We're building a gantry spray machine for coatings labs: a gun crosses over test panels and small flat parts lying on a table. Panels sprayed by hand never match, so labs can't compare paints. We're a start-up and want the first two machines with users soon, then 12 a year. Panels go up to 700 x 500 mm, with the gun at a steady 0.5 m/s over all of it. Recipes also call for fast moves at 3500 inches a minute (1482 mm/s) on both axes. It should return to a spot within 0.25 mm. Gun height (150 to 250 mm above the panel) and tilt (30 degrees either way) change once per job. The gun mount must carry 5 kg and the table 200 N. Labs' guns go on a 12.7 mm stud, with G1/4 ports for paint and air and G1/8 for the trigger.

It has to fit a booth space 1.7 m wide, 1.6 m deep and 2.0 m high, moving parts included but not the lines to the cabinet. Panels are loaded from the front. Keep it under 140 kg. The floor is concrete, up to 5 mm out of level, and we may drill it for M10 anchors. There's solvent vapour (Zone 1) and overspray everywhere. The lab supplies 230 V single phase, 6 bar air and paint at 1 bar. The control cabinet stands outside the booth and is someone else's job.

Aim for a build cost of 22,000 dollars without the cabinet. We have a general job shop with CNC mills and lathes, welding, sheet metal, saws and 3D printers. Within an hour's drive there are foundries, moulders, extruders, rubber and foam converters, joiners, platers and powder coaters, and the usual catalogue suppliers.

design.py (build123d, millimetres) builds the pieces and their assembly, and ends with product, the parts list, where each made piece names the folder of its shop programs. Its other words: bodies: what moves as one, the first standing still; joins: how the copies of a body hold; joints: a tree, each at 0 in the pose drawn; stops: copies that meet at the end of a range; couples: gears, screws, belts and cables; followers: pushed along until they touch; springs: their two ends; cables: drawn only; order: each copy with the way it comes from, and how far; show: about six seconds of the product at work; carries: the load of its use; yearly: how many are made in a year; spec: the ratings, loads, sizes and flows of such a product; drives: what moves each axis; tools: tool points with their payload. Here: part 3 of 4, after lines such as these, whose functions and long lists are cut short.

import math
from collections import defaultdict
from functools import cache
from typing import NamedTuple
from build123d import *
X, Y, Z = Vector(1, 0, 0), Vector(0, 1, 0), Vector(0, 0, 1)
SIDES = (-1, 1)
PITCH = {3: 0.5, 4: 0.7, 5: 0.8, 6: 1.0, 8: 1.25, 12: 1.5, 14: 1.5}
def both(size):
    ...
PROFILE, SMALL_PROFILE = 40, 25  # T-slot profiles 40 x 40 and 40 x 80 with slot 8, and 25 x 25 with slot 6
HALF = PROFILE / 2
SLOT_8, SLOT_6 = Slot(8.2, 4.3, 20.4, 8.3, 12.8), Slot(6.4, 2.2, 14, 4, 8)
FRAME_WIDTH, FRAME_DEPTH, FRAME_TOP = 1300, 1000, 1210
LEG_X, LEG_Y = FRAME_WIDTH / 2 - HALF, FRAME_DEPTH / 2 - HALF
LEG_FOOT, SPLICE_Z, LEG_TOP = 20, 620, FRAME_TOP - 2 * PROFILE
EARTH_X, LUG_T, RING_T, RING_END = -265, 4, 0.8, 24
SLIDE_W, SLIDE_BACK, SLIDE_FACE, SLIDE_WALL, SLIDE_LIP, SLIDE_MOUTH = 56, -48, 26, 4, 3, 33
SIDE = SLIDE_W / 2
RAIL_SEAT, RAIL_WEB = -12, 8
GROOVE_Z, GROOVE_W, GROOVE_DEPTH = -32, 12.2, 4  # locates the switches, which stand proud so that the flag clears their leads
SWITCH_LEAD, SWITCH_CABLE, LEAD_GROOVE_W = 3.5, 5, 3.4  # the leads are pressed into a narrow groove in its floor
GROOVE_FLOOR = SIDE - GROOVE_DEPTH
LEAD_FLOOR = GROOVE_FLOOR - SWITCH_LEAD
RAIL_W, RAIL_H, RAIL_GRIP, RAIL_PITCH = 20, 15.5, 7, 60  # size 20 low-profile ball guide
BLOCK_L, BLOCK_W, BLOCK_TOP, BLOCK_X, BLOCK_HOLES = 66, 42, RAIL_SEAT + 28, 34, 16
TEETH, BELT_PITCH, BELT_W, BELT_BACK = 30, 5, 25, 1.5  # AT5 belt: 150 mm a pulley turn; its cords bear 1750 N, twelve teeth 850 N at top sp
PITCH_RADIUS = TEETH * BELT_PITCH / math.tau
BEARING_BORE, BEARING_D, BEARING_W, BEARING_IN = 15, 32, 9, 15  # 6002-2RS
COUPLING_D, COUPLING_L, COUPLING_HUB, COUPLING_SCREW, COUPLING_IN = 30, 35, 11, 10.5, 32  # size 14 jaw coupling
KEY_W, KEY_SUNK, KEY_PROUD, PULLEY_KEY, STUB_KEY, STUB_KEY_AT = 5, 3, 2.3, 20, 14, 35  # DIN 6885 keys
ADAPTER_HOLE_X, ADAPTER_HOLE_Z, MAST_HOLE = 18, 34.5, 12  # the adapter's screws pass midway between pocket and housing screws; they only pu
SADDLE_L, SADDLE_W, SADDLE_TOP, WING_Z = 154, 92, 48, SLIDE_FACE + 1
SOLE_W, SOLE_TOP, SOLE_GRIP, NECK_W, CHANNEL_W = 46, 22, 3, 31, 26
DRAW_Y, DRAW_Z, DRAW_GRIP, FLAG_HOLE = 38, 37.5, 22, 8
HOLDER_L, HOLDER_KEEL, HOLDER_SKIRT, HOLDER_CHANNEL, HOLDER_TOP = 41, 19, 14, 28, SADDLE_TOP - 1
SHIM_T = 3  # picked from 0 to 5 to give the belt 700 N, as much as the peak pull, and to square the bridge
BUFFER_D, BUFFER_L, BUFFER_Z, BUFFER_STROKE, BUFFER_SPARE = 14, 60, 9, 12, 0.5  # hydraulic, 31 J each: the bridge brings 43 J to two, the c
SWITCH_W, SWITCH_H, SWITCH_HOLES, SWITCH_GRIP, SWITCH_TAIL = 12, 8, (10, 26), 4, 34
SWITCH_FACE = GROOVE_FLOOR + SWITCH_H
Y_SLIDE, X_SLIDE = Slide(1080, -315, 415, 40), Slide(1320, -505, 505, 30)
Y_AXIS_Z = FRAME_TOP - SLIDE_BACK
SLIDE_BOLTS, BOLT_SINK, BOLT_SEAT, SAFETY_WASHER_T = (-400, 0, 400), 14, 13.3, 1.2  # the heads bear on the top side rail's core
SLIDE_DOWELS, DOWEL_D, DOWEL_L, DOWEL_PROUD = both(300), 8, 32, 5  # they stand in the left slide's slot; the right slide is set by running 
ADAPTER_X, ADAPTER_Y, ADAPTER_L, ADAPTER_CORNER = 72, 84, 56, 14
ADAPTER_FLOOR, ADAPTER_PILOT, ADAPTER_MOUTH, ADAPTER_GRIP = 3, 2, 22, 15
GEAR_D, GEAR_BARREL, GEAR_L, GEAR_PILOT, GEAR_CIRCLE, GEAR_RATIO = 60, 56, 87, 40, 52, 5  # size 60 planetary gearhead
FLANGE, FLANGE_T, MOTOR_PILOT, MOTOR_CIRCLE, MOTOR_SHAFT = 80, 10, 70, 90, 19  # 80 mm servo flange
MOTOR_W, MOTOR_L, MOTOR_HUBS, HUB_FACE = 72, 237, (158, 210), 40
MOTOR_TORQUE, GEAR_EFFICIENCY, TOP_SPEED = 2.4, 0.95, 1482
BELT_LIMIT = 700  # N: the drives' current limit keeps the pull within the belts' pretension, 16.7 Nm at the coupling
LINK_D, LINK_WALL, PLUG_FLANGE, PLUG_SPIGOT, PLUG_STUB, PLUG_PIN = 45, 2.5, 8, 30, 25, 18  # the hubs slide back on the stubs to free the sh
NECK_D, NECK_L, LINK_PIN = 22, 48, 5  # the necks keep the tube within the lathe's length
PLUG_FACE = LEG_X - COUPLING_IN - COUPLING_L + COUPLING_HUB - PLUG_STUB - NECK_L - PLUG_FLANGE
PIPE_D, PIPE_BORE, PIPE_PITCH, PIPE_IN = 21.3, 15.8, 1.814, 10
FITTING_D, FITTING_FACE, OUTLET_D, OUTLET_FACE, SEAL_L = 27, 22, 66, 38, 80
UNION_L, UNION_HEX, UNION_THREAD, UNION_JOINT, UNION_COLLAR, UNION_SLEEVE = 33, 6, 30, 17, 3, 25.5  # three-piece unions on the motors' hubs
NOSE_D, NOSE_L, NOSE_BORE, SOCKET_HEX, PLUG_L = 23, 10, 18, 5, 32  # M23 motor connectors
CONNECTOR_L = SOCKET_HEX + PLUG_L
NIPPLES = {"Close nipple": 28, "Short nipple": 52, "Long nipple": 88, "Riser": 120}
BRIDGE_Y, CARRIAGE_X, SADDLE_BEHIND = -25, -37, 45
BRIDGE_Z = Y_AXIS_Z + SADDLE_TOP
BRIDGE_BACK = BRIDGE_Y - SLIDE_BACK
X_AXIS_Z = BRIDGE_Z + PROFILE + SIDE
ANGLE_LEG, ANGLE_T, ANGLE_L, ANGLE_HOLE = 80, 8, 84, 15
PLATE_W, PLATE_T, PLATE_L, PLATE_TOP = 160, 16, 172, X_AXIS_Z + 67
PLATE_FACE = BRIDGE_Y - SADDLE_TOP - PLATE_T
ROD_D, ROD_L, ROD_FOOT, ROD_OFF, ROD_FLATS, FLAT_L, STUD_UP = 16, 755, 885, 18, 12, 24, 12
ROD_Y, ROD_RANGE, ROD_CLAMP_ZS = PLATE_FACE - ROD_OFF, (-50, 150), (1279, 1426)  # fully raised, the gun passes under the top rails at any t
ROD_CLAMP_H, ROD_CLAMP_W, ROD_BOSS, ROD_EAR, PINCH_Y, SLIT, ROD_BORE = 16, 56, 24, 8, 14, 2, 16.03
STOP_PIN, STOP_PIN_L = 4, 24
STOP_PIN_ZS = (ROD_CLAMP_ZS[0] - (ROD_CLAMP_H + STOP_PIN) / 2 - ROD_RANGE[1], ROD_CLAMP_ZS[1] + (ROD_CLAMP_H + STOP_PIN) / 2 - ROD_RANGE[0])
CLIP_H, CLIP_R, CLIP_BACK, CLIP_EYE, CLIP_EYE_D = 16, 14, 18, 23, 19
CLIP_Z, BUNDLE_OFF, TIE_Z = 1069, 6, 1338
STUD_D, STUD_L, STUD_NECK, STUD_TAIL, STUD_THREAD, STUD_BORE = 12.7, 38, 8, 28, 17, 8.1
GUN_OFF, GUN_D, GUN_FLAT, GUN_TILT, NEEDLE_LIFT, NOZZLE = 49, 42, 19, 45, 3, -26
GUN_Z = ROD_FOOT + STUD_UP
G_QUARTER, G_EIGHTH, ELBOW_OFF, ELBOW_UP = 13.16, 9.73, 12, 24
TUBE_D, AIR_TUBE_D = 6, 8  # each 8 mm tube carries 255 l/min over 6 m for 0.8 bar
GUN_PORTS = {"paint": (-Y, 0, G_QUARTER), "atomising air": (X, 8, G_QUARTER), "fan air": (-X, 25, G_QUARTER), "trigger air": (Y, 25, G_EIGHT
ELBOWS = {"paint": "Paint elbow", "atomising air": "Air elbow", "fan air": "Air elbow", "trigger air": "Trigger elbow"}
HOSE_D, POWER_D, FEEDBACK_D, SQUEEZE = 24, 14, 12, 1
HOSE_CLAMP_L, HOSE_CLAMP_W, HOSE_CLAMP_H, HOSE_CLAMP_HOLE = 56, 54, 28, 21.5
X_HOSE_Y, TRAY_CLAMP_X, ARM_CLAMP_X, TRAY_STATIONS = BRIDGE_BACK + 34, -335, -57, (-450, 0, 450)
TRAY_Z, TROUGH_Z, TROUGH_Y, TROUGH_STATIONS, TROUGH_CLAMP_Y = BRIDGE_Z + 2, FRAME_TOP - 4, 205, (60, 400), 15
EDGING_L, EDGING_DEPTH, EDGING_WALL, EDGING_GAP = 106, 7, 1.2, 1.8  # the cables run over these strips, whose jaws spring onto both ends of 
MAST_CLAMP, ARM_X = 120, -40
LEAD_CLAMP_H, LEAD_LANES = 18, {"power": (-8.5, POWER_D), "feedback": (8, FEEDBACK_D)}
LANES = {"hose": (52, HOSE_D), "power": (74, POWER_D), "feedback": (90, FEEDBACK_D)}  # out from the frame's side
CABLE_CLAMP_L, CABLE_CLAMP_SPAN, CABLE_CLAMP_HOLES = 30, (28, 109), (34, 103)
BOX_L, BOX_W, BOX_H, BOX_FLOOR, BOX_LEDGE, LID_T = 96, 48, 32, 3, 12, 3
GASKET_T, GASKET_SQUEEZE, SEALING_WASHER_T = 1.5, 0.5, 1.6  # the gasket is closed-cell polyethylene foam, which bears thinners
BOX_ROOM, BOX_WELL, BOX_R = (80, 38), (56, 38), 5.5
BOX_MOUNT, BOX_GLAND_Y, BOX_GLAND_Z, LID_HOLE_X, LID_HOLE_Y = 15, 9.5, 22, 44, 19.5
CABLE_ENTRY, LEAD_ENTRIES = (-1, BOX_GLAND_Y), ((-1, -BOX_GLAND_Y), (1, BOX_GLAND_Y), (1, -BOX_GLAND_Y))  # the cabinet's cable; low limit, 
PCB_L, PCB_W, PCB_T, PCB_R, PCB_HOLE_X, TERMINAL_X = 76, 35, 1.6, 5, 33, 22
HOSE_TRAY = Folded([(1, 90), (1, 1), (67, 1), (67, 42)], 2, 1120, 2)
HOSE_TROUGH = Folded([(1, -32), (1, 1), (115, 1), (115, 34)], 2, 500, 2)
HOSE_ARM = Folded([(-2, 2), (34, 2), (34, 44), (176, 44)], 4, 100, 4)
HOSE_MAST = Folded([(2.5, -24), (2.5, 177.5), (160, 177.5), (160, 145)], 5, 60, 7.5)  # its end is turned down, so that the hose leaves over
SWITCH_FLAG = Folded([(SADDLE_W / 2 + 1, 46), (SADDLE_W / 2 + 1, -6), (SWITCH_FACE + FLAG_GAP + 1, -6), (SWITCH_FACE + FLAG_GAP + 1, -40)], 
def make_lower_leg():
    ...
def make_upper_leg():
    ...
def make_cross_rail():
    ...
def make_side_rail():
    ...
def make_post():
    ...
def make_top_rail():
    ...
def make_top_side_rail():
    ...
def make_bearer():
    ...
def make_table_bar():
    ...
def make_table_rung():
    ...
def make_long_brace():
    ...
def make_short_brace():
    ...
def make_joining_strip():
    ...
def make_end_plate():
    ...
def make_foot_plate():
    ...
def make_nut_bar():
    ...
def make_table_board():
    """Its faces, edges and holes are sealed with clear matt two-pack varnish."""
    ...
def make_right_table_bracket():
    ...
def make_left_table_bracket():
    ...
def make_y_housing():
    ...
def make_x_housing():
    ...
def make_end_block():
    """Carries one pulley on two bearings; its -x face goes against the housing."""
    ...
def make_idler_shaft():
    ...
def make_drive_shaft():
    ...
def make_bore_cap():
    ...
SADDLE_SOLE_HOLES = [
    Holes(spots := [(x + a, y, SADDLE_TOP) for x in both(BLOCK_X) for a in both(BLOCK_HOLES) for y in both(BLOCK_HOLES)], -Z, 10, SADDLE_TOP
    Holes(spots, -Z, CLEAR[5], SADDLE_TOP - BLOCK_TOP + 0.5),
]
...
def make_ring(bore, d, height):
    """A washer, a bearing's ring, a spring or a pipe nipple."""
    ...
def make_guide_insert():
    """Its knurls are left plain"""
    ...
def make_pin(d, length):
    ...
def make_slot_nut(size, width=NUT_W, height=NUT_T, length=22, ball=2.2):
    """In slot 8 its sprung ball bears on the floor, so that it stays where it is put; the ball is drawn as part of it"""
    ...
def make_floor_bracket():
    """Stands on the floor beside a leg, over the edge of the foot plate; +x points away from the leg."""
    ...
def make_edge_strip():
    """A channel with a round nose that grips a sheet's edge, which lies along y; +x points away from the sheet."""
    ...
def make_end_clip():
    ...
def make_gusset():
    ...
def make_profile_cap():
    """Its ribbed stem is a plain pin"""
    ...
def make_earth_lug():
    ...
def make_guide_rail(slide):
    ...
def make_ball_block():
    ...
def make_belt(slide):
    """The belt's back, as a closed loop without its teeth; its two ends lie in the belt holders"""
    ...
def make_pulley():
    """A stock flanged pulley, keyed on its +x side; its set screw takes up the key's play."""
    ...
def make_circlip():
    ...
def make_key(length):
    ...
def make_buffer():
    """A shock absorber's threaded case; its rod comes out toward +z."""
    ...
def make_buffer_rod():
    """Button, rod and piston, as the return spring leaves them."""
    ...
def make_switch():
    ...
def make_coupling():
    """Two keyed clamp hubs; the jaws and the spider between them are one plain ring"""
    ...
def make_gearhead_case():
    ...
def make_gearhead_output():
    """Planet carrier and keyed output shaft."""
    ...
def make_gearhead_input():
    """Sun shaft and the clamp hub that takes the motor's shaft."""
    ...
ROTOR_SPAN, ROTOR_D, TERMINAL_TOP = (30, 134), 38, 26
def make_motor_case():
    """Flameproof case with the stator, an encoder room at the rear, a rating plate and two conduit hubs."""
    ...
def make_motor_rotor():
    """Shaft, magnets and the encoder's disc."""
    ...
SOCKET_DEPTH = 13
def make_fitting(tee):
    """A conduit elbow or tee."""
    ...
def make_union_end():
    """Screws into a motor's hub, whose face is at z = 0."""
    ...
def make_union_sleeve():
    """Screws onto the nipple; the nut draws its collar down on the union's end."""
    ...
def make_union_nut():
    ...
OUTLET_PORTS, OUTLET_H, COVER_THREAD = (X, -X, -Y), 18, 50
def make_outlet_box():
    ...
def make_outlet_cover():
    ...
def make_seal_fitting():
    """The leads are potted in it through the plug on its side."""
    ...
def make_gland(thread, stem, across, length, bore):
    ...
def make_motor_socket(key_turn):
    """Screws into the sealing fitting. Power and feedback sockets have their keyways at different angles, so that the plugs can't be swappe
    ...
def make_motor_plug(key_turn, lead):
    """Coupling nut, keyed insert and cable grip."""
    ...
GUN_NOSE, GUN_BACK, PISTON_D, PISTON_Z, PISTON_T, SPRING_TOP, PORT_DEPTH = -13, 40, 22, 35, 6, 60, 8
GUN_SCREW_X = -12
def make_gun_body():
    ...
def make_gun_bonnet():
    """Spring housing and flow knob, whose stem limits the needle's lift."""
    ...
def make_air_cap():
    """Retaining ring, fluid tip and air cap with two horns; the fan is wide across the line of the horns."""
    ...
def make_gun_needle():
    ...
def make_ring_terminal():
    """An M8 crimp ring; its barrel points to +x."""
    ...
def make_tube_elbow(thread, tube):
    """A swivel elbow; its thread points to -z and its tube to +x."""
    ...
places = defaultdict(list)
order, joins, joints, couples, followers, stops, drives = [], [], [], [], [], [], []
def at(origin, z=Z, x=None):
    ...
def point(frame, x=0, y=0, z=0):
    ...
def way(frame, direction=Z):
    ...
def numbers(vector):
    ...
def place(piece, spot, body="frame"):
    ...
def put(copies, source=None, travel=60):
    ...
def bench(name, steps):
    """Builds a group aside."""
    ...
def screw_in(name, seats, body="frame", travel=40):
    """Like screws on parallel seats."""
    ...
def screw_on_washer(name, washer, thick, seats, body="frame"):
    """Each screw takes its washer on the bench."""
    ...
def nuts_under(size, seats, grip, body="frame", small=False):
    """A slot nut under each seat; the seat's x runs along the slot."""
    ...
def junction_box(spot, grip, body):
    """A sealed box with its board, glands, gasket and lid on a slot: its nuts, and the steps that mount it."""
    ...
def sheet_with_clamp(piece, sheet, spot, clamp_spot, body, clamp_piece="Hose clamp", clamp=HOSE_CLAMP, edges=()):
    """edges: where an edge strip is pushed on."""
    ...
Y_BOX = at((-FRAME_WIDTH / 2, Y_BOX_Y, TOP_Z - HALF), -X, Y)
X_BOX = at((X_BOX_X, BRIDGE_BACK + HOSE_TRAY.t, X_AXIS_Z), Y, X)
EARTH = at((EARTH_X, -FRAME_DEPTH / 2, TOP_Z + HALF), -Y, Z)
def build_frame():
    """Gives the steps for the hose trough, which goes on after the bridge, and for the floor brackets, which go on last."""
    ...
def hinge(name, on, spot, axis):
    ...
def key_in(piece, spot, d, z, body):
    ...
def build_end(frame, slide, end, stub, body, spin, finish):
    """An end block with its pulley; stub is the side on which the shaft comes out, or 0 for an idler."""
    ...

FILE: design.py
def build_stop(spot, saddle, body, to_end):
    """A stop block on the rail's seat, and its buffer, which goes in from the housing's open end: the block, and the steps."""
    stop, nose, inward = place("Stop block", spot, body), spot * at((0, 0, BUFFER_Z - RAIL_SEAT), -X, Y), way(spot, -X)
    case = place("Buffer", nose, body)
    name = f"buffer {len(places['Buffer'])}"
    rod, way_in = place("Buffer rod", nose, name), BUFFER_STROKE + BUFFER_SPARE
    joints.append({"name": name, "type": "slide", "on": body, "moves": name, "at": numbers(nose.position), "axis": numbers(-inward), "range": [0, way_in]})
    stops.extend({"joint": name, "at": stroke, "between": [rod, case]} for stroke in (0, way_in))
    followers.append({"joint": name, "between": [rod, saddle], "toward": -1})
    return stop, [put(stop, way(spot)), screw_in("ISO4762 M5x16", [spot * Pos(hole) for hole in STOP_HOLES.spots], body), put([case, rod], -inward, to_end + 20)]


def build_slide(axis, slide, frame, stand, body, rider, ends, nuts, switched):
    """A whole slide as a group. stand: where its saddle is; ends: for the low and high end (stub, turning body, end block)."""
    housing = place(f"{axis} housing", frame, body)
    rail = frame * Pos(slide.middle, 0, RAIL_SEAT)
    steps = [
        put(housing), put(nuts, way(frame, X), slide.length + 20),
        put(place(f"{axis} guide rail", rail, body), way(frame), 60),
        screw_in("ISO4762 M5x16", [rail * Pos(x, 0, RAIL_GRIP) for x in slide.rail_holes], body),
    ]
    middle = frame * Pos(stand, 0, 0)
    saddle, blocks = place("Saddle", middle, rider), [place("Ball block", middle * Pos(x, 0, RAIL_SEAT), rider) for x in both(BLOCK_X)]
    cart = [put(blocks), put(saddle, way(frame)), screw_in("ISO7380 M5x10", [middle * Pos(x, y, BLOCK_TOP + SOLE_GRIP) for x, y, _ in SADDLE_SOLE_HOLES[0].spots], rider)]
    holders, closing = [], []
    for end in SIDES:
        spot = middle * at((end * (SADDLE_L / 2 + SHIM_T), 0, 0), Z, X * end)
        shim = place("Belt shim", spot * at((-SHIM_T, 0, DRAW_Z), X, Y), rider)
        holders.append(place("Belt holder", spot, rider))
        cart += [put(shim, way(frame), 25), put(holders[-1], way(spot, X)), screw_in("ISO4762 M6x35", [spot * at((DRAW_GRIP, y, DRAW_Z), X) for y in both(DRAW_Y)], rider)]
        closing += [put(place("Belt clamp", spot * Pos(HOLDER_L / 2, 0, 0), rider), way(frame)),
                    screw_in("ISO7380 M5x10", [spot * Pos(x, y, z + CLAMP_GRIP) for x, y, z in HOLDER_CLAMP_HOLES.spots], rider)]
    steps.append(put(bench(f"{saddle} with blocks", cart), way(frame, X), slide.length / 2 - stand + SADDLE_L))
    for end, limit in zip(SIDES, (slide.low, slide.high)):
        stop, fitting = build_stop(frame * at((limit + end * SADDLE_L / 2, 0, RAIL_SEAT), Z, X * end), saddle, body, (slide.length - SADDLE_L) / 2 - abs(limit))
        steps += fitting
        stops.append({"joint": axis, "at": limit - stand, "between": [saddle, stop]})
    low, high = (build_end(frame, slide, end, stub, body, spin, finish) for end, (stub, spin, finish) in zip(SIDES, ends))
    belt = place(f"{axis} belt", frame, body)
    steps += [*low["steps"], *high["steps"], {"put": [belt], "in_place": "threaded"}, *closing]
    if switched:
        spots = [frame * at((x, GROOVE_FLOOR, GROOVE_Z), Y, X * lead) for x, lead in slide.switches]
        steps += [
            put([place("Switch", spot, body) for spot in spots], way(frame, Y)),
            screw_in("ISO4762 M3x12", [spot * Pos(x, 0, SWITCH_GRIP) for spot in spots for x in SWITCH_HOLES], body),
            put(place("Switch flag", middle * at((0, 0, 0), Z, Y), rider), way(frame, Y)),
            screw_in("ISO7380 M4x10", [middle * at((x, SADDLE_W / 2 + SWITCH_FLAG.t, DRAW_Z), Y) for x in both(FLAG_HOLE)], rider),
        ]
    return {"group": bench(f"slide with {housing}", steps), "low": low, "high": high, "belt": belt, "holder": holders[0]}


def build_drive(axis, unit, face, hubs, body):
    """Adapter, coupling, gearhead and motor on the slide's low end. face: the end block's side; hubs: the way the conduit hubs point."""
    spin, rotor_body, out, end = f"{axis} pulley", f"{axis} rotor", way(face), unit["low"]
    gear = at(point(face, z=ADAPTER_L), out, hubs.cross(out))
    motor = gear * Pos(0, 0, GEAR_L)
    output, sun = place("Gearhead output", end["axle"] * Pos(0, 0, SIDE + ADAPTER_L), spin), place("Gearhead input", gear, rotor_body)
    coupling = place("Coupling", end["axle"] * Pos(0, 0, COUPLING_IN), spin)
    case, rotor = place("Motor case", motor, body), place("Motor rotor", motor, rotor_body)
    head = bench(f"{axis} gearhead", [
        put([place("Gearhead case", gear, body), output, sun]), put(coupling, -out), put(place("Gearhead adapter", face, body), -out),
        screw_in("ISO4762 M5x25", [face * at(spot, -Z) for spot in bolt_circle(GEAR_CIRCLE, ADAPTER_L - ADAPTER_GRIP)], body),
    ])
    order.extend([
        put(head, out, 40), screw_in("ISO4762 M5x70", [face * at((x, y, -SLIDE_W), -Z) for x, y, _ in ADAPTER_BLOCK_HOLES.spots], body),
        put([case, rotor], out, 50), screw_in("ISO4762 M5x20", [motor * Pos(spot) for spot in bolt_circle(MOTOR_CIRCLE, FLANGE_T)], body, MOTOR_L),
    ])
    joins.extend([[coupling, end["shaft"], "clamp"], [coupling, output, "clamp"], [sun, rotor, "clamp"]])
    hinge(rotor_body, body, motor.position, next(joint["axis"] for joint in joints if joint["name"] == spin))
    couples.extend([
        {"follows": spin, "drive": axis, "ratio": 360 / (TEETH * BELT_PITCH), "between": [end["pulley"], unit["holder"]], "belt": unit["belt"]},
        {"follows": rotor_body, "drive": spin, "ratio": GEAR_RATIO, "between": [sun, output], "unit": True},
    ])
    pull = MOTOR_TORQUE * GEAR_RATIO * GEAR_EFFICIENCY * 1000 / PITCH_RADIUS
    drives.append({"joint": axis, "by": [case, rotor], "rated": int(pull), "peak": BELT_LIMIT, "speed": TOP_SPEED, "brake": False})
    order.append(put([place("Union end", motor * at((0, HUB_FACE, z), Y, X), body) for z in MOTOR_HUBS], hubs, 20))
    return [motor * at((0, HUB_FACE, z), Y, X) for z in MOTOR_HUBS]


def belted(follows, drive, unit, driver="low"):
    follower = "high" if driver == "low" else "low"
    couples.append({"follows": follows, "drive": drive, "between": [unit[follower]["pulley"], unit[driver]["pulley"]], "belt": unit["belt"]})


def nipple(piece, face, out, body, inside=PIPE_IN):
    """A nipple in the port at face: its copy, and the face of the next fitting."""
    return place(piece, at(face - out * inside, out), body), face + out * (NIPPLES[piece] - 2 * inside)


def stem(piece, hub, body):
    """A nipple that stands on a motor's hub, with the loose half of its union: the steps, and the face of the next fitting."""
    out = way(hub)
    name, face = nipple(piece, point(hub, z=UNION_L), out, body)
    return [put(name, -out, 20), put(place("Union nut", hub, body), -out, 30), put(place("Union sleeve", hub, body), -out, 30)], face


def sealed(piece, face, out, plug, body, lead):
    """Nipple, sealing fitting, socket and plug out of a port: the steps, and where the cable leaves."""
    name, start = nipple(piece, face, out, body)
    end = start + out * SEAL_L
    stack = [("Sealing fitting", start), (f"{lead.title()} socket", end), (f"{lead.title()} plug", end + out * SOCKET_HEX)]
    return [put(name, out, 20), *[put(place(part, at(spot, out, plug), body), out, 20) for part, spot in stack]], end + out * CONNECTOR_L


def outlet(centre, third, body):
    """A round box that faces the front, with its third hub along third."""
    spot = at(centre, -Y, third.cross(Y))
    return [place("Outlet box", spot, body), place("Outlet cover", spot * Pos(0, 0, OUTLET_H), body)]


def build_y_conduit(power_hub, feedback_hub):
    """The tree of fittings is made up on the bench, then drawn onto the motor by its two unions."""
    low_stem, low_face = stem("Close nipple", power_hub, "frame")
    high_stem, high_face = stem("Riser", feedback_hub, "frame")
    low, high = low_face + Z * FITTING_FACE, high_face + Z * FITTING_FACE
    low_run, tee_face = nipple("Short nipple", low - X * FITTING_FACE, -X, "frame")
    high_run, box_face = nipple("Long nipple", high - X * FITTING_FACE, -X, "frame")
    tee, box = tee_face - X * FITTING_FACE, box_face - X * OUTLET_FACE
    low_seal, low_exit = sealed("Short nipple", tee - X * FITTING_FACE, -X, Z, "frame", "power")
    high_seal, high_exit = sealed("Close nipple", box - X * OUTLET_FACE, -X, Z, "frame", "feedback")
    order.append(put(bench("Y conduit", [
        put(outlet(box, -Z, "frame")), put(nipple("Short nipple", tee + Z * FITTING_FACE, Z, "frame")[0], -Z, 20), put(place("Tee", at(tee, -Z, X)), -Z, 20),
        put([low_run, high_run], X, 20), put([place("Elbow", at(centre, Z, -X)) for centre in (low, high)], X, 20), *low_stem, *high_stem, *low_seal, *high_seal,
    ]), Z, 30))
    return {"power": (power_hub.position, low, low_exit), "feedback": (feedback_hub.position, high, high_exit)}


def build_x_conduit(power_hub, feedback_hub):
    stems = [stem("Close nipple", hub, "bridge") for hub in (power_hub, feedback_hub)]
    tee, top = (face - Y * FITTING_FACE for _, face in stems)
    drop, box_face = nipple("Close nipple", tee - Z * FITTING_FACE, -Z, "bridge", SOCKET_DEPTH)
    box = box_face - Z * OUTLET_FACE
    steps = [
        put(outlet(box, Z, "bridge")), put(drop, Z, 20), put(place("Tee", at(tee, -Y, Z), "bridge"), Z, 20),
        put(nipple("Close nipple", tee + Z * FITTING_FACE, Z, "bridge")[0], Z, 20), put(place("Elbow", at(top, Z, Y), "bridge"), Z, 20), *[step for fitting, _ in stems for step in fitting],
    ]
    ways = {}
    for side, lead, hub, turn in ((1, "power", power_hub, tee), (-1, "feedback", feedback_hub, top)):
        arm, face = nipple("Close nipple", box + X * side * OUTLET_FACE, X * side, "bridge")
        elbow = face + X * side * FITTING_FACE
        seal, leaves = sealed("Close nipple", elbow + Y * FITTING_FACE, Y, Z, "bridge", lead)
        steps += [put(arm, X * side, 20), put(place("Elbow", at(elbow, X * side, Y), "bridge"), X * side, 20), *seal]
        ways[lead] = (hub.position, turn, box, elbow, leaves)
    order.append(put(bench("X conduit", steps), -Y, 160))
    return ways


Y_FRAMES = {sx: at((sx * LEG_X, 0, Y_AXIS_Z), Z, Y) for sx in SIDES}
X_FRAME = at((0, BRIDGE_Y, X_AXIS_Z), -Y, X)
Y_STAND = BRIDGE_Y + SADDLE_BEHIND


def build_y_axis():
    seats = {sx: [at((sx * LEG_X, y, LEG_TOP + BOLT_SEAT), -Z, Y) for y in SLIDE_BOLTS] for sx in SIDES}
    ends = {-1: [(-1, "Y pulley", "Bright end block"), (-1, "link", "Black end block")], 1: [(0, "Y idler", "Bright end block"), (1, "link", "Black end block")]}
    left, right = (build_slide("Y", Y_SLIDE, Y_FRAMES[sx], Y_STAND, "frame", "bridge", ends[sx], nuts_under(8, seats[sx], 2 * PROFILE - BOLT_SEAT), sx < 0) for sx in SIDES)
    middle = at((0, Y_SLIDE.pulley, Y_AXIS_Z), X, Z)
    tube = place("Link tube", middle, "link")
    steps = [put(tube)]
    for sx, unit in zip(SIDES, (left, right)):
        spot = middle * at((0, 0, sx * PLUG_FACE), Z * sx, X)
        plug, pin = place("Link plug", spot, "link"), place("Link pin", spot * at((0, -LINK_D / 2, -PLUG_PIN), Y), "link")
        key, coupling = key_in("Stub key", spot, *PLUG_KEYSEATS[0][:2], "link"), place("Coupling", unit["high"]["axle"] * Pos(0, 0, COUPLING_IN), "link")
        steps += [put(plug, X * sx), put(pin, Y), put(key, Z, 10), put(coupling, X * sx, 30)]
        joins.extend([[plug, tube, "glue"], [pin, plug, "press"], [key, plug, "press"], [coupling, plug, "clamp"], [coupling, unit["high"]["shaft"], "clamp"]])
    dowels = [place("Slide dowel", Pos(-LEG_X, y, FRAME_TOP + DOWEL_PROUD - DOWEL_L)) for y in SLIDE_DOWELS]
    joins.extend([dowel, "Top side rail-1", "press"] for dowel in dowels)
    bolts = {sx: screw_on_washer("ISO4762 M8x80", "Safety washer", SAFETY_WASHER_T, seats[sx]) for sx in SIDES}
    order.extend([put(dowels, Z), put(left["group"], Z), *bolts[-1], put(bench("link shaft", steps), X, 30), put(right["group"], X, 80), *bolts[1]])
    joints.insert(0, {"name": "Y", "type": "slide", "on": "frame", "moves": "bridge", "at": [0, Y_STAND, BRIDGE_Z], "axis": [0, 1, 0], "range": [Y_SLIDE.low - Y_STAND, Y_SLIDE.high - Y_STAND]})
    hubs = build_drive("Y", left, at(point(left["low"]["axle"], z=SIDE), X, Y), Z, "frame")
    belted("link", "Y pulley", left)
    belted("Y idler", "link", right, "high")
    return build_y_conduit(*hubs)


MAST = at((-X_SLIDE.pulley, BRIDGE_BACK, X_AXIS_Z), Z, Y)
LEAD_SEAT = MAST * Pos(MAST_CLAMP, 0, MAST_SHELF + HOSE_CLAMP_H)

def build_bridge():
    angles = {sx: at((sx * LEG_X - ANGLE_L / 2, BRIDGE_BACK, BRIDGE_Z), X, Y) for sx in SIDES}
    tray = at((0, BRIDGE_BACK, TRAY_Z), Z, Y)
    angle_seats = {sx: [angle * at((ANGLE_T, y, z), X, Z) for _, y, z in ANGLE_WALL_HOLES.spots] for sx, angle in angles.items()}
    tray_seats = [tray * at((HOSE_TRAY.t, y, z), X, Y) for _, y, z in TRAY_SPOTS]
    upper, box_steps = junction_box(X_BOX, HOSE_TRAY.t, "bridge")
    lower = []
    for size, seats, grip in ((8, angle_seats[-1] + angle_seats[1], ANGLE_T), (6, tray_seats, HOSE_TRAY.t)):
        for seat in seats:
            (upper if seat.position.Z > BRIDGE_Z + PROFILE else lower).extend(nuts_under(size, [seat], grip, "bridge"))
    unit = build_slide("X", X_SLIDE, X_FRAME, CARRIAGE_X, "bridge", "carriage", [(1, "X pulley", "Black end block"), (0, "X idler", "Black end block")], upper, True)
    support = place("Bridge support", at((-X_SLIDE.length / 2, BRIDGE_BACK - HALF, BRIDGE_Z + HALF), X, Y), "bridge")
    steps = [put(support), put(lower, X, X_SLIDE.length + 20), put(unit["group"], Z)]
    for sx in SIDES:
        steps += [put(place("Bridge bracket", angles[sx], "bridge"), Y), screw_in("ISO7380 M8x20", angle_seats[sx], "bridge")]
    steps += [put(sheet_with_clamp("Hose tray", HOSE_TRAY, tray, Pos(TRAY_CLAMP_X, X_HOSE_Y, TRAY_Z + HOSE_TRAY.t), "bridge"), Y), screw_in("ISO7380 M6x12", tray_seats, "bridge"), *box_steps]
    order.append(put(bench("bridge beam", steps), Z, 200))
    order.extend(screw_in("ISO4762 M6x20", [angle * at((x, ANGLE_T, z), Y) for x, _, z in ANGLE_FOOT_HOLES.spots], "bridge") for angle in angles.values())
    joints.insert(1, {"name": "X", "type": "slide", "on": "bridge", "moves": "carriage", "at": [CARRIAGE_X, BRIDGE_Y, X_AXIS_Z], "axis": [1, 0, 0], "range": [X_SLIDE.low - CARRIAGE_X, X_SLIDE.high - CARRIAGE_X]})
    hubs = build_drive("X", unit, at(point(unit["low"]["axle"], z=SIDE), Z, -X), -Y, "bridge")
    belted("X idler", "X pulley", unit)
    order.extend([
        put(sheet_with_clamp("Hose mast", HOSE_MAST, MAST, MAST * Pos(MAST_CLAMP, 0, MAST_SHELF), "bridge"), Y),
        screw_in("ISO7380 M5x12", [MAST * at((HOSE_MAST.t, 0, z), X) for z in both(MAST_HOLE)], "bridge"),
        put(place("Lead clamp", LEAD_SEAT, "bridge"), Z),
        screw_in("ISO7380 M5x25", [LEAD_SEAT * Pos(0, y, LEAD_CLAMP_H) for y in LEAD_CLAMP.screws], "bridge"),
    ])
    return build_x_conduit(*hubs)


ROD = Pos(CARRIAGE_X, ROD_Y, 0)
GUN = Pos(CARRIAGE_X + GUN_OFF, ROD_Y, GUN_Z)
GUIDE = ROD * Pos(0, 0, CLIP_Z)
TAIL = ROD * at((-ROD_FLATS / 2, 0, GUN_Z), -X, Z)
WAVE_T, WASHER_T = 0.5, 1.6
RING_Z = WAVE_T + WASHER_T
TAIL_STACK = (("Wave washer", 0), ("Washer", WAVE_T), ("Ring terminal", RING_Z), ("Washer", RING_Z + RING_T), ("Lock nut", RING_Z + RING_T + WASHER_T))
springs = []


def build_gun():
    plate = Pos(CARRIAGE_X, PLATE_FACE, PLATE_TOP - PLATE_L)
    ear_seats = [[ROD * at((x, ROD_OFF - ROD_EAR, z), -Y, Z) for x in both(HALF)] for z in ROD_CLAMP_ZS]
    steps, clamps = [put(place("Carriage plate", plate, "carriage")), put(nuts_under(6, ear_seats[0] + ear_seats[1], ROD_EAR, "carriage"), Z, PLATE_L + 20)], []
    for z, seats in zip(ROD_CLAMP_ZS, ear_seats):
        clamps.append(place("Rod clamp", ROD * Pos(0, 0, z - ROD_CLAMP_H / 2), "carriage"))
        steps += [put(clamps[-1], -Y), screw_in("ISO4762 M6x20", seats, "carriage"), screw_in("ISO4762 M5x20", [ROD * at((-ROD_BOSS / 2, -PINCH_Y, z), -X)], "carriage")]
    arm = at((CARRIAGE_X + ARM_X, PLATE_FACE, PLATE_TOP), Z, Y)
    order.extend([
        put(bench("carriage plate", steps), -Y), screw_in("ISO4762 M6x16", [plate * at((x, SLOT_8.depth, z), -Y) for x, _, z in PLATE_SPOTS], "carriage"),
        put(sheet_with_clamp("Hose arm", HOSE_ARM, arm, Pos(CARRIAGE_X + ARM_CLAMP_X, X_HOSE_Y, PLATE_TOP + ARM_SHELF), "carriage"), Z),
        screw_in("ISO7380 M6x16", [arm * Pos(x, y, HOSE_ARM.t) for x, y, _ in ARM_SPOTS], "carriage"),
    ])
    rod, guide = place("Gun rod", ROD * Pos(0, 0, ROD_FOOT), "rod"), place("Tube guide", GUIDE, "rod")
    low_pin, high_pin = (place("Stop pin", ROD * at((0, -STOP_PIN_L / 2, z), Y), "rod") for z in STOP_PIN_ZS)
    guide_seat = GUIDE * at((-CLIP_BACK, 0, CLIP_H / 2), -X)
    insert = place("Guide insert", guide_seat, "rod")
    order.extend([
        put(bench("rod with pin", [put(rod), put(high_pin, -Y)]), Z, PLATE_TOP - ROD_FOOT + 20), put(low_pin, -Y),
        put(bench("tube guide with insert", [put(guide), put(insert, -X, 20)]), -Z, CLIP_Z + CLIP_H - ROD_FOOT + 5), screw_in("ISO4026 M5x10", [guide_seat], "rod"),
    ])
    joins.extend([[low_pin, rod, "press"], [high_pin, rod, "press"], [insert, guide, "press"]])
    stud_axis = ROD * at((0, 0, GUN_Z), X, Y)
    body, bonnet = (place(piece, GUN, "gun") for piece in ("Gun body", "Gun bonnet"))
    cap = place("Air cap", GUN * Rot(0, 0, 90), "gun")  # its horns lie along X, so that the fan stands across each pass
    needle, spring = place("Gun needle", GUN, "needle"), place("Gun spring", GUN * Pos(0, 0, PISTON_Z + PISTON_T), "gun")
    steps = [put([body, bonnet, cap, needle, spring]), put(place("Gun stud", stud_axis * Pos(0, 0, ROD_FLATS / 2), "gun"), -X, 30), screw_in("ISO4026 M5x10", [GUN * at((GUN_SCREW_X, STUD_D / 2 + 10, 0), Y)], "gun")]
    steps += [put(place(ELBOWS[use], GUN * at(out * GUN_FLAT + Z * z, out, Z), "gun"), out, 15) for use, (out, z, _) in GUN_PORTS.items()]
    stack = [place(piece, TAIL * Pos(0, 0, z), "gun") for piece, z in TAIL_STACK]
    washer = stack[0]
    order.extend([put(bench("spray gun", steps), X), *[put(part, -X, 30) for part in stack]])
    order.append({"put": [place("Cable tie", ROD * Pos(CLIP_EYE, -BUNDLE_OFF, TIE_Z), "carriage")], "in_place": "tied"})
    joints.extend([
        {"name": "height", "type": "slide", "on": "carriage", "moves": "rod", "at": numbers(point(ROD, z=X_AXIS_Z)), "axis": [0, 0, 1], "range": list(ROD_RANGE), "holds_by": [clamps[1], rod]},
        {"name": "tilt", "type": "hinge", "on": "rod", "moves": "gun", "at": numbers(stud_axis.position), "axis": [1, 0, 0], "range": list(both(GUN_TILT)), "holds_by": [washer, rod]},
        {"name": "trigger", "type": "slide", "on": "gun", "moves": "needle", "at": numbers(GUN.position), "axis": [0, 0, 1], "range": [0, NEEDLE_LIFT]},
    ])
    stops.extend([
        {"joint": "height", "at": ROD_RANGE[0], "between": [high_pin, clamps[1]]}, {"joint": "height", "at": ROD_RANGE[1], "between": [low_pin, clamps[0]]},
        {"joint": "trigger", "at": 0, "between": [needle, cap]}, {"joint": "trigger", "at": NEEDLE_LIFT, "between": [needle, bonnet]},
    ])
    springs.append({"copy": spring, "from": ["needle", numbers(point(GUN, z=PISTON_Z + PISTON_T))], "to": ["gun", numbers(point(GUN, z=SPRING_TOP))]})
    drives.append({"joint": "trigger", "by": [body, needle], "rated": 150, "peak": 220, "speed": 100, "brake": False})  # 4 and 6 bar on the piston


trough_steps, anchor_steps = build_frame()
Y_LEADS = build_y_axis()
X_LEADS = build_bridge()
order.extend(trough_steps)
build_gun()
order.extend(anchor_steps)


# ================================================================ cables and tubes
# The cabinet stands apart and is left out; its leads plug into the sockets at the motors, and are drawn to 350 mm left of the frame
#   325 V DC bus   from 230 V single phase, 2 kVA, behind a 10 A breaker, the stop circuit's contactor and the drives' safe torque off:
#                  X drive -> X power cable, 4 x 1.5 mm2, 4.5 A rated, limited to 6.6 A -> X motor; Y drive -> Y power cable, the same -> Y motor
#   5 V, 0.2 A     from each drive -> feedback cable, shielded pairs -> that motor's encoder and thermal protector
#   24 V, 0.2 A    stays in the cabinet: the motion board's inputs, the safety relay, the door's lock and two isolating amplifiers
#   8.2 V, 8 mA    a channel, intrinsically safe (Ex ia): one three-channel isolating amplifier an axis -> light blue screened cable -> that axis's
#                  switch board -> two limit switches and the reference switch, all NAMUR; a broken or shorted lead reads as tripped
#   air, 6 bar     two pressure transducers -> atomising air and fan air tubes; trigger valve -> trigger air tube -> the gun's piston
#   paint, 1 bar   a third transducer presses on the paint vessel, which is left out too -> paint tube -> the gun's needle
#   earth          each power cable's earth core -> its motor; Y motor -> earth lug -> the frame, through bare threads and serrated slot nuts;
#                  the cabinet's earth bar -> a 2.5 mm2 wire in the hoses -> the gun's stud
# The stop buttons, the booth's door switch and the limit switches give a stop of category 1: the trigger tube is vented, the drives brake at their
# current limit (61 mm and 0.09 s from top speed), and the safety relay takes their torque away 0.2 s later. If the mains or a drive fails, a relay
# drops and brakes that motor through a resistor. The door stays locked until the axes stand. Level axes need no holding brakes.
# The buffers are too weak for some runs at top speed with no braking. In work the controller accelerates at 3 m/s2 at most;
# fast Y moves, with the gun shut, run at 4 m/s2.
cables = []
BLACK, GREY, SAFE_BLUE = "black rubber", "dark grey plastic", "#4aa3d8 plastic"
LOOP_Y = 375  # leaves slack for the bridge at its rear buffers
LEAD_END, CABLE_GRIP = -FRAME_WIDTH / 2 - 350, PLUG_L - NOSE_L - 4


def cable(d, finish, points):
    cables.append({"d": d, "finish": finish, "through": [[body, [round(v, 1) for v in spot], numbers(Vector(ahead).normalized())] for body, spot, ahead in points]})


def on(body, *points):
    return [(body, Vector(spot), Vector(ahead)) for spot, ahead in points]


def beside(points, across, a, b):
    """The same way, moved a along across and b square to it."""
    return [(body, spot + across * a + ahead.normalized().cross(across) * b, ahead) for body, spot, ahead in points]


def corner(centre, before, after, r=12):
    return [(centre - before * r, before), (centre + after * r, after)]


def y_loop(lane, top):
    """Over the edge strip, through the trough's clamp and round the rolling loop, up to the height top on the bridge."""
    x, low = -FRAME_WIDTH / 2 - LANES[lane][0], TROUGH_Z + HOSE_TROUGH.t + LANES[lane][1] / 2
    r = (top - low) / 2
    fixed = [(TROUGH_Y - HOSE_TROUGH.width / 2 - 5, low + EDGING_WALL + 0.5), *[(TROUGH_CLAMP_Y + y, low) for y in both(CABLE_CLAMP_L / 2)]]
    return on("frame", *[((x, y, z), Y) for y, z in fixed]) + on("bridge", ((x, LOOP_Y, low), Y), ((x, LOOP_Y + r, low + r), Z), ((x, LOOP_Y, top), -Y))


def umbilical(lane, y, z):
    x = -FRAME_WIDTH / 2 - LANES[lane][0]
    return on("frame", ((LEAD_END, y, z + 6), (1, 0, -0.08)), ((x - 110, y, z), X))


MAST_HOSE = point(MAST, MAST_CLAMP, 0, MAST_SHELF + HOSE_D / 2)
TRAY_HOSE = Vector(TRAY_CLAMP_X, X_HOSE_Y, TRAY_Z + HOSE_TRAY.t + HOSE_D / 2)
ARM_HOSE = Vector(CARRIAGE_X + ARM_CLAMP_X, X_HOSE_Y, PLATE_TOP + ARM_SHELF + HOSE_D / 2)
MOUTH = HOSE_CLAMP_L / 2 + 4
Y_HOSE = y_loop("hose", MAST_HOSE.Z + 15) + on("bridge", (MAST_HOSE + Y * MOUTH, -Y), (MAST_HOSE - Y * MOUTH, -Y))
X_HOSE = on("bridge", (TRAY_HOSE - X * MOUTH, X), (TRAY_HOSE + X * MOUTH, X)) + on(
    "carriage", ((165, X_HOSE_Y, TRAY_HOSE.Z), X), ((283, X_HOSE_Y, 1440), Z), ((155, X_HOSE_Y, 1559), -X), ((10, X_HOSE_Y, 1527), (-1, 0, -0.45)), (ARM_HOSE + X * MOUTH, -X), (ARM_HOSE - X * MOUTH, -X))
DOWN_TO_TRAY = on(  # behind the place where the hose arm turns back
    "bridge", (MAST_HOSE + Vector(36, -63, 0), X), ((-628, 118, 1520), (0.4, 0.3, -1)), ((-590, 112, 1430), (0.5, -0.4, -1)), ((-545, X_HOSE_Y + 6, 1362), (0.8, -0.3, -1)), ((-470, X_HOSE_Y, TRAY_HOSE.Z), X))
OVER_THE_ARM = on("carriage", ((CARRIAGE_X - 128, 20, 1506), -Y), ((CARRIAGE_X - 85, -25, 1514), X), ((CARRIAGE_X - 5, -45, 1510), (1, -0.7, -0.1)))
DOWN_THE_ROD = on("carriage", *[((CARRIAGE_X + CLIP_EYE, ROD_Y - BUNDLE_OFF, z), -Z) for z in (1445, 1290)]) + on("rod", *[(point(GUIDE, CLIP_EYE, 0, z), -Z) for z in (CLIP_H, 0)])
cable(HOSE_D, BLACK, Y_HOSE)
cable(HOSE_D, BLACK, X_HOSE)


def to_gun(a, b):
    """Through both hoses and down the rod, at a, b from the bundle's middle."""
    return [*beside(umbilical("hose", -230, 1224), Z, a, b), *beside(Y_HOSE, X, a, b), *beside(DOWN_TO_TRAY + X_HOSE, Y, a, b), *beside(OVER_THE_ARM, Z, a, b), *beside(DOWN_THE_ROD, X, a, b)]


EARTH_WIRE = "green and yellow plastic"
TUBES = {
    "paint": ("#d5e8e6 plastic", TUBE_D, -4.1, 4.1), "atomising air": ("#c8281e plastic", AIR_TUBE_D, 2.9, 2.9),
    "fan air": ("#2f93c8 plastic", AIR_TUBE_D, -2.9, -2.9), "trigger air": ("#23a89b plastic", TUBE_D, 4.1, -4.1),
}
for use, (colour, d, a, b) in TUBES.items():
    out, z, _ = GUN_PORTS[use]
    mouth = GUN.position + out * (GUN_FLAT + ELBOW_OFF) + Z * (z + ELBOW_UP)
    cable(d, colour, to_gun(a, b) + on("gun", (mouth + Z * 14, -Z), (mouth - Z * 10, -Z)))
RING_MOUTH = point(TAIL, RING_END, 0, RING_Z + 2.7)
cable(3, EARTH_WIRE, to_gun(-8, 0) + on("rod", ((CARRIAGE_X - 2, ROD_Y - 13, 1000), (-0.2, 0, -1))) + on("gun", (RING_MOUTH + Z * 12, -Z), (RING_MOUTH - Z * 8, -Z)))

for lead, d, drop, y in (("feedback", FEEDBACK_D, 0, 0), ("power", POWER_D, 20, 18)):
    hub, elbow, leaves = Y_LEADS[lead]
    cable(4, GREY, on("frame", (hub - Z * (HUB_FACE - TERMINAL_TOP), Z), *corner(elbow, Z, -X), (leaves + X * CONNECTOR_L, -X)))
    sweep = ((-600, -Y_SLIDE.pulley, 1415), (-1, 0, -0.85)) if lead == "feedback" else ((-630, -Y_SLIDE.pulley, 1352), (-1, 0, -0.3))
    cable(d, BLACK, on("frame", (leaves + X * CABLE_GRIP, -X), (leaves, -X), sweep, ((-770, y - Y_SLIDE.pulley, 1276 - drop), (-1, 0, -0.55)), ((-880, y - Y_SLIDE.pulley, 1250 - drop), -X), ((LEAD_END, y - Y_SLIDE.pulley, 1258 - drop), (-1, 0, 0.12))))

    hub, turn, box, elbow, leaves = X_LEADS[lead]
    side = (elbow - box).normalized()
    cable(4, GREY, on("bridge", (hub + Y * (HUB_FACE - TERMINAL_TOP), -Y), *corner(turn, -Y, -Z), *corner(box, -Z, side, 18), *corner(elbow, side, Y), (leaves - Y * CONNECTOR_L, Y)))
    held = point(LEAD_SEAT, 0, LEAD_LANES[lead][0], d / 2)
    cable(d, BLACK, umbilical(lead, -200 - y, 1212 + 2 * y) + y_loop(lead, held.Z + 15) + on("bridge", (held + Y * MOUTH, -Y), (held - Y * CABLE_CLAMP_L / 2, -Y), (leaves, -Y), (leaves - Y * CABLE_GRIP, -Y)))


def into_box(body, box, end, y):
    """In through a gland, to the terminal block behind it."""
    inward = way(box, -X * end)
    return on(body, (point(box, end * (BOX_L / 2 + 26), y, BOX_GLAND_Z), inward), (point(box, end * BOX_ROOM[0] / 2, y, BOX_GLAND_Z), inward), (point(box, end * TERMINAL_X, y, BOX_LEDGE + PCB_T + 3), inward))


def out_of_switch(body, frame, x, lead, leaves):
    """From a switch's tail down into the lead groove, along it as far as leaves, then out under the flag."""
    along, tail, sunk = way(frame, X * lead), x + lead * SWITCH_TAIL, LEAD_FLOOR + SWITCH_LEAD / 2
    heights = [(tail, SWITCH_FACE - SWITCH_H / 2), (tail + lead * 20, sunk), (leaves - lead * 20, sunk), (leaves, SIDE + 2)]
    return on(body, *[(point(frame, station, y, GROOVE_Z), along) for station, y in heights], (point(frame, leaves + lead * 16, SIDE + 2, SLIDE_BACK), -way(frame)))


X_SWITCH_WAYS = (
    (-585, [((-598, 30, 1402), (0.3, 1, -0.4)), ((-570, 38, 1392), X), ((-450, 44, 1384), X)]),
    (-250, [((-228, 36, 1400), (0.3, 0.8, -1)), ((-222, 47, 1378), -Z)]),
    (-190, [((-214, 40, 1404), (-0.6, 1, -0.3)), ((-240, 49, 1394), (-1, 0, -0.8))]),
)
Y_SWITCH_WAYS = (
    (-385, [((-662, -398, 1186), (0, 0.3, -1)), ((-668, -365, 1162), Y)]),
    (-170, [((-662, -140, 1186), (0, 1, -0.3)), ((-664, -70, 1182), Y), ((-672, -26, 1160), -Z)]),
    (-55, [((-668, -60, 1190), (0, 1, -0.5)), ((-682, -30, 1184), (0, 1, -0.3)), ((-682, -16, 1168), -Z), ((-678, -34, 1158), (0.4, -1, 0.1))]),
)
for body, frame, slide, box, ways in (("bridge", X_FRAME, X_SLIDE, X_BOX, X_SWITCH_WAYS), ("frame", Y_FRAMES[-1], Y_SLIDE, Y_BOX, Y_SWITCH_WAYS)):
    for switch, (leaves, between), entry in zip(slide.switches, ways, LEAD_ENTRIES):
        cable(SWITCH_LEAD, SAFE_BLUE, out_of_switch(body, frame, *switch, leaves) + on(body, *between) + into_box(body, box, *entry))
cable(SWITCH_CABLE, SAFE_BLUE, beside(umbilical("hose", -230, 1224), Z, 12, 0) + beside(Y_HOSE, X, 8.9, 0) + beside(DOWN_TO_TRAY[:3], Y, 11, 0) + on("bridge", ((-535, 104, 1392), (1, -0.6, -0.4)), ((-470, 54, 1368), (1, -0.4, -0.2)))
      + into_box("bridge", X_BOX, *CABLE_ENTRY))
cable(SWITCH_CABLE, SAFE_BLUE, on("frame", ((LEAD_END, -250, 1220), X), ((-760, -250, 1212), X), ((-690, -246, 1165), (0.5, 0.3, -1))) + into_box("frame", Y_BOX, *CABLE_ENTRY))
cable(4, EARTH_WIRE, on("frame", (point(EARTH, 12, 0, 9), Z), (point(EARTH, 20, 0, 9), Z), ((EARTH_X, -528, 1226), -Y), ((EARTH_X, MOTOR_W / 2 - Y_SLIDE.pulley, 1240), (0, -1, 0.6))))

if __name__ == "__main__":
    assembly = Compound(children=[
        *[spot * make_foot_plate() for spot in places["Foot plate"]],  # Foot plate
        *[spot * make_nut(4) for spot in places["Thin nut"]],  # Thin nut
        *[spot * make_lower_leg() for spot in places["Lower leg"]],  # Lower leg
        *[spot * make_floor_bracket() for spot in places["Floor bracket"]],  # Floor bracket
        *[spot * make_post() for spot in places["Post"]],  # Post
        *[spot * make_end_clip() for spot in places["End clip"]],  # End clip
        *[spot * make_cross_rail() for spot in places["Cross rail"]],  # Cross rail
        *[spot * make_long_brace() for spot in places["Long brace"]],  # Long brace
        *[spot * make_slot_nut(6) for spot in places["Slot nut M6"]],  # Slot nut M6
        *[spot * make_slot_nut(8) for spot in places["Slot nut M8"]],  # Slot nut M8
        *[spot * make_side_rail() for spot in places["Side rail"]],  # Side rail
        *[spot * make_short_brace() for spot in places["Short brace"]],  # Short brace
        *[spot * make_upper_leg() for spot in places["Upper leg"]],  # Upper leg
        *[spot * make_nut_bar() for spot in places["Nut bar"]],  # Nut bar
        *[spot * make_joining_strip() for spot in places["Joining strip"]],  # Joining strip
        *[spot * make_gusset() for spot in places["Gusset"]],  # Gusset
        *[spot * make_top_rail() for spot in places["Top rail"]],  # Top rail
        *[spot * make_junction_box() for spot in places["Junction box"]],  # Junction box
        *[spot * make_gland(12, 8, 15, 22, SWITCH_LEAD) for spot in places["Switch gland"]],  # Switch gland
        *[spot * make_gland(12, 8, 15, 22, SWITCH_CABLE) for spot in places["Cable gland"]],  # Cable gland
        *[spot * make_ring(6.4, 12, SEALING_WASHER_T) for spot in places["Sealing washer"]],  # Sealing washer
        *[spot * make_box_gasket() for spot in places["Box gasket"]],  # Box gasket
        *[spot * make_switch_board() for spot in places["Switch board"]],  # Switch board
        *[spot * make_box_lid() for spot in places["Box lid"]],  # Box lid
        *[spot * make_top_side_rail() for spot in places["Top side rail"]],  # Top side rail
        *[spot * make_pin(DOWEL_D, DOWEL_L) for spot in places["Slide dowel"]],  # Slide dowel
        *[spot * make_ring(8.4, 13, SAFETY_WASHER_T) for spot in places["Safety washer"]],  # Safety washer
        *[spot * make_end_plate() for spot in places["End plate"]],  # End plate
        *[spot * make_earth_lug() for spot in places["Earth lug"]],  # Earth lug
        *[spot * make_bearer() for spot in places["Bearer"]],  # Bearer
        *[spot * make_profile_cap() for spot in places["Profile cap"]],  # Profile cap
        *[spot * make_table_rung() for spot in places["Table rung"]],  # Table rung
        *[spot * make_table_bar() for spot in places["Table bar"]],  # Table bar
        *[spot * make_slot_nut(4, 11, 3, 12, ball=0) for spot in places["Slot nut M4"]],  # Slot nut M4
        *[spot * make_left_table_bracket() for spot in places["Left table bracket"]],  # Left table bracket
        *[spot * make_right_table_bracket() for spot in places["Right table bracket"]],  # Right table bracket
        *[spot * make_table_board() for spot in places["Table board"]],  # Table board
        *[spot * make_hose_trough() for spot in places["Hose trough"]],  # Hose trough
        *[spot * make_edge_strip() for spot in places["Edge strip"]],  # Edge strip
        *[spot * make_cable_clamp() for spot in places["Cable clamp"]],  # Cable clamp
        *[spot * make_y_housing() for spot in places["Y housing"]],  # Y housing
        *[spot * make_guide_rail(Y_SLIDE) for spot in places["Y guide rail"]],  # Y guide rail
        *[spot * make_saddle() for spot in places["Saddle"]],  # Saddle
        *[spot * make_ball_block() for spot in places["Ball block"]],  # Ball block
        *[spot * make_belt_shim() for spot in places["Belt shim"]],  # Belt shim
        *[spot * make_belt_holder() for spot in places["Belt holder"]],  # Belt holder
        *[spot * make_belt_clamp() for spot in places["Belt clamp"]],  # Belt clamp
        *[spot * make_stop_block() for spot in places["Stop block"]],  # Stop block
        *[spot * make_buffer() for spot in places["Buffer"]],  # Buffer
        *[spot * make_buffer_rod() for spot in places["Buffer rod"]],  # Buffer rod
        *[spot * make_end_block() for spot in places["Bright end block"]],  # Bright end block
        *[spot * make_pulley() for spot in places["Pulley"]],  # Pulley
        *[spot * make_drive_shaft() for spot in places["Drive shaft"]],  # Drive shaft
        *[spot * make_key(PULLEY_KEY) for spot in places["Pulley key"]],  # Pulley key
        *[spot * make_ring(BEARING_BORE, 20.4, BEARING_W) for spot in places["Bearing inner ring"]],  # Bearing inner ring
        *[spot * make_ring(20.5, BEARING_D, BEARING_W) for spot in places["Bearing outer ring"]],  # Bearing outer ring
        *[spot * make_circlip() for spot in places["Circlip"]],  # Circlip
        *[spot * make_bore_cap() for spot in places["Bore cap"]],  # Bore cap
        *[spot * make_key(STUB_KEY) for spot in places["Stub key"]],  # Stub key
        *[spot * make_end_block() for spot in places["Black end block"]],  # Black end block
        *[spot * make_belt(Y_SLIDE) for spot in places["Y belt"]],  # Y belt
        *[spot * make_switch() for spot in places["Switch"]],  # Switch
        *[spot * make_switch_flag() for spot in places["Switch flag"]],  # Switch flag
        *[spot * make_idler_shaft() for spot in places["Idler shaft"]],  # Idler shaft
        *[spot * make_link_tube() for spot in places["Link tube"]],  # Link tube
        *[spot * make_link_plug() for spot in places["Link plug"]],  # Link plug
        *[spot * make_ring(3, LINK_PIN, LINK_D) for spot in places["Link pin"]],  # Link pin
        *[spot * make_coupling() for spot in places["Coupling"]],  # Coupling
        *[spot * make_gearhead_output() for spot in places["Gearhead output"]],  # Gearhead output
        *[spot * make_gearhead_input() for spot in places["Gearhead input"]],  # Gearhead input
        *[spot * make_motor_case() for spot in places["Motor case"]],  # Motor case
        *[spot * make_motor_rotor() for spot in places["Motor rotor"]],  # Motor rotor
        *[spot * make_gearhead_case() for spot in places["Gearhead case"]],  # Gearhead case
        *[spot * make_gearhead_adapter() for spot in places["Gearhead adapter"]],  # Gearhead adapter
        *[spot * make_union_end() for spot in places["Union end"]],  # Union end
        *[spot * make_union_sleeve() for spot in places["Union sleeve"]],  # Union sleeve
        *[spot * make_union_nut() for spot in places["Union nut"]],  # Union nut
        *[spot * make_ring(PIPE_BORE, PIPE_D, NIPPLES["Close nipple"]) for spot in places["Close nipple"]],  # Close nipple
        *[spot * make_ring(PIPE_BORE, PIPE_D, NIPPLES["Riser"]) for spot in places["Riser"]],  # Riser
        *[spot * make_ring(PIPE_BORE, PIPE_D, NIPPLES["Short nipple"]) for spot in places["Short nipple"]],  # Short nipple
        *[spot * make_ring(PIPE_BORE, PIPE_D, NIPPLES["Long nipple"]) for spot in places["Long nipple"]],  # Long nipple
        *[spot * make_seal_fitting() for spot in places["Sealing fitting"]],  # Sealing fitting
        *[spot * make_motor_socket(0) for spot in places["Power socket"]],  # Power socket
        *[spot * make_motor_plug(0, POWER_D) for spot in places["Power plug"]],  # Power plug
        *[spot * make_motor_socket(40) for spot in places["Feedback socket"]],  # Feedback socket
        *[spot * make_motor_plug(40, FEEDBACK_D) for spot in places["Feedback plug"]],  # Feedback plug
        *[spot * make_outlet_box() for spot in places["Outlet box"]],  # Outlet box
        *[spot * make_outlet_cover() for spot in places["Outlet cover"]],  # Outlet cover
        *[spot * make_fitting(tee=True) for spot in places["Tee"]],  # Tee
        *[spot * make_fitting(tee=False) for spot in places["Elbow"]],  # Elbow
        *[spot * make_x_housing() for spot in places["X housing"]],  # X housing
        *[spot * make_guide_rail(X_SLIDE) for spot in places["X guide rail"]],  # X guide rail
        *[spot * make_belt(X_SLIDE) for spot in places["X belt"]],  # X belt
        *[spot * make_bridge_support() for spot in places["Bridge support"]],  # Bridge support
        *[spot * make_bridge_bracket() for spot in places["Bridge bracket"]],  # Bridge bracket
        *[spot * make_hose_tray() for spot in places["Hose tray"]],  # Hose tray
        *[spot * make_hose_clamp() for spot in places["Hose clamp"]],  # Hose clamp
        *[spot * make_hose_mast() for spot in places["Hose mast"]],  # Hose mast
        *[spot * make_lead_clamp() for spot in places["Lead clamp"]],  # Lead clamp
        *[spot * make_carriage_plate() for spot in places["Carriage plate"]],  # Carriage plate
        *[spot * make_rod_clamp() for spot in places["Rod clamp"]],  # Rod clamp
        *[spot * make_hose_arm() for spot in places["Hose arm"]],  # Hose arm
        *[spot * make_gun_rod() for spot in places["Gun rod"]],  # Gun rod
        *[spot * make_tube_guide() for spot in places["Tube guide"]],  # Tube guide
        *[spot * make_guide_insert() for spot in places["Guide insert"]],  # Guide insert
        *[spot * make_pin(STOP_PIN, STOP_PIN_L) for spot in places["Stop pin"]],  # Stop pin
        *[spot * make_gun_body() for spot in places["Gun body"]],  # Gun body
        *[spot * make_gun_bonnet() for spot in places["Gun bonnet"]],  # Gun bonnet
        *[spot * make_air_cap() for spot in places["Air cap"]],  # Air cap
        *[spot * make_gun_needle() for spot in places["Gun needle"]],  # Gun needle
        *[spot * make_ring(12, 15, SPRING_TOP - PISTON_Z - PISTON_T) for spot in places["Gun spring"]],  # Gun spring
        *[spot * make_gun_stud() for spot in places["Gun stud"]],  # Gun stud
        *[spot * make_tube_elbow(G_QUARTER, TUBE_D) for spot in places["Paint elbow"]],  # Paint elbow
        *[spot * make_tube_elbow(G_QUARTER, AIR_TUBE_D) for spot in places["Air elbow"]],  # Air elbow
        *[spot * make_tube_elbow(G_EIGHTH, TUBE_D) for spot in places["Trigger elbow"]],  # Trigger elbow
        *[spot * make_ring(8.4, 16, WAVE_T) for spot in places["Wave washer"]],  # Wave washer
        *[spot * make_ring(8.4, 16, WASHER_T) for spot in places["Washer"]],  # Washer
        *[spot * make_ring_terminal() for spot in places["Ring terminal"]],  # Ring terminal
        *[spot * make_nut(6.8, 2.4) for spot in places["Lock nut"]],  # Lock nut
        *[spot * make_ring(CLIP_EYE_D - 1, CLIP_EYE_D + 1.5, 4.8) for spot in places["Cable tie"]],  # Cable tie
        *[spot * make_screw("ISO10642 M4x12") for spot in places["ISO10642 M4x12"]],  # ISO10642 M4x12
        *[spot * make_screw("ISO10642 M8x40") for spot in places["ISO10642 M8x40"]],  # ISO10642 M8x40
        *[spot * make_screw("ISO4026 M5x10") for spot in places["ISO4026 M5x10"]],  # ISO4026 M5x10
        *[spot * make_screw("ISO4762 M3x12") for spot in places["ISO4762 M3x12"]],  # ISO4762 M3x12
        *[spot * make_screw("ISO4762 M5x16") for spot in places["ISO4762 M5x16"]],  # ISO4762 M5x16
        *[spot * make_screw("ISO4762 M5x20") for spot in places["ISO4762 M5x20"]],  # ISO4762 M5x20
        *[spot * make_screw("ISO4762 M5x25") for spot in places["ISO4762 M5x25"]],  # ISO4762 M5x25
        *[spot * make_screw("ISO4762 M5x70") for spot in places["ISO4762 M5x70"]],  # ISO4762 M5x70
        *[spot * make_screw("ISO4762 M5x80") for spot in places["ISO4762 M5x80"]],  # ISO4762 M5x80
        *[spot * make_screw("ISO4762 M6x16") for spot in places["ISO4762 M6x16"]],  # ISO4762 M6x16
        *[spot * make_screw("ISO4762 M6x20") for spot in places["ISO4762 M6x20"]],  # ISO4762 M6x20
        *[spot * make_screw("ISO4762 M6x50") for spot in places["ISO4762 M6x50"]],  # ISO4762 M6x50
        *[spot * make_screw("ISO4762 M6x35") for spot in places["ISO4762 M6x35"]],  # ISO4762 M6x35
        *[spot * make_screw("ISO4762 M8x80") for spot in places["ISO4762 M8x80"]],  # ISO4762 M8x80
        *[spot * make_screw("ISO7380 M3x6") for spot in places["ISO7380 M3x6"]],  # ISO7380 M3x6
        *[spot * make_screw("ISO7380 M3x10") for spot in places["ISO7380 M3x10"]],  # ISO7380 M3x10

        *[spot * make_screw("ISO7380 M4x10") for spot in places["ISO7380 M4x10"]],  # ISO7380 M4x10
        *[spot * make_screw("ISO7380 M4x12") for spot in places["ISO7380 M4x12"]],  # ISO7380 M4x12
        *[spot * make_screw("ISO7380 M5x8") for spot in places["ISO7380 M5x8"]],  # ISO7380 M5x8
        *[spot * make_screw("ISO7380 M5x10") for spot in places["ISO7380 M5x10"]],  # ISO7380 M5x10
        *[spot * make_screw("ISO7380 M5x12") for spot in places["ISO7380 M5x12"]],  # ISO7380 M5x12
        *[spot * make_screw("ISO7380 M5x25") for spot in places["ISO7380 M5x25"]],  # ISO7380 M5x25
        *[spot * make_screw("ISO7380 M6x12") for spot in places["ISO7380 M6x12"]],  # ISO7380 M6x12
        *[spot * make_screw("ISO7380 M6x16") for spot in places["ISO7380 M6x16"]],  # ISO7380 M6x16
        *[spot * make_screw("ISO7380 M6x40") for spot in places["ISO7380 M6x40"]],  # ISO7380 M6x40
        *[spot * make_screw("ISO7380 M8x16") for spot in places["ISO7380 M8x16"]],  # ISO7380 M8x16
        *[spot * make_screw("ISO7380 M8x20") for spot in places["ISO7380 M8x20"]],  # ISO7380 M8x20
        *[spot * make_screw("ISO7380 M8x25") for spot in places["ISO7380 M8x25"]],  # ISO7380 M8x25
    ])

CLEAR_ANODISED, BLACK_ANODISED = "aluminium", "#1b1b1d anodised"
EXTRUDED, PLATE, SHEET = "aluminium 6063-T6", "aluminium 6061-T6", "aluminium 5052-H32"
MOTOR = "explosion-proof brushless servo motor 750 W 230 V 2.4 Nm 3000 rpm with encoder and thermal protector, 80 mm flange"
GEARHEAD = "planetary gearbox size 60, 5:1, with clamp hub"
SPRAY_GUN = "automatic air spray gun with pneumatic trigger cylinder"
CONNECTORS = {"Power": "3 poles and earth, 630 V 20 A", "Feedback": "12 poles"}
OUTLET = "explosion-proof round outlet box 1/2 NPT with screw cover"
UNION = "three-piece explosion-proof conduit union"
SHORT_GRIP = ("ISO4762 M6x16", "ISO7380 M4x10", "ISO7380 M5x10", "ISO7380 M5x12", "ISO7380 M6x12", "ISO7380 M6x16", "ISO7380 M8x25")  # they clamp sheet, a slot's lips, or the floor of a slot or counterbore
PATCH = " with thread lock patch DIN 267-28"
BUFFER = "self-compensating hydraulic shock absorber M14 x 1.5, stroke 12, 31 J, with return spring"


def made(material, finish, *names, folder=None):
    return {name: {"folder": folder or name.lower().replace(" ", "_"), "material": material, "finish": finish} for name in names}


def thread(d, start, along, length, male=False, pitch=None):
    return {"male": male, "d": d, "pitch": pitch or PITCH[d], "from": numbers(start), "to": numbers(Vector(start) + along * length)}


def threads(*patterns, pitch=None):
    return [thread(h.d, spot, h.along, h.depth, pitch=pitch) for h in patterns for spot in h.spots]


def pipe(start, along, length=SOCKET_DEPTH, male=False):
    return thread(PIPE_D, start, along, length, male, PIPE_PITCH)


def bought(name, material, finish, **more):
    return {"bought": name, "material": material, "finish": finish, **more}


G_PITCH = {G_QUARTER: 1.337, G_EIGHTH: 0.907}
STEEL, CAST_GREY = "steel C45", "#b4b6b8 paint"
ORIGIN = (0, 0, 0)
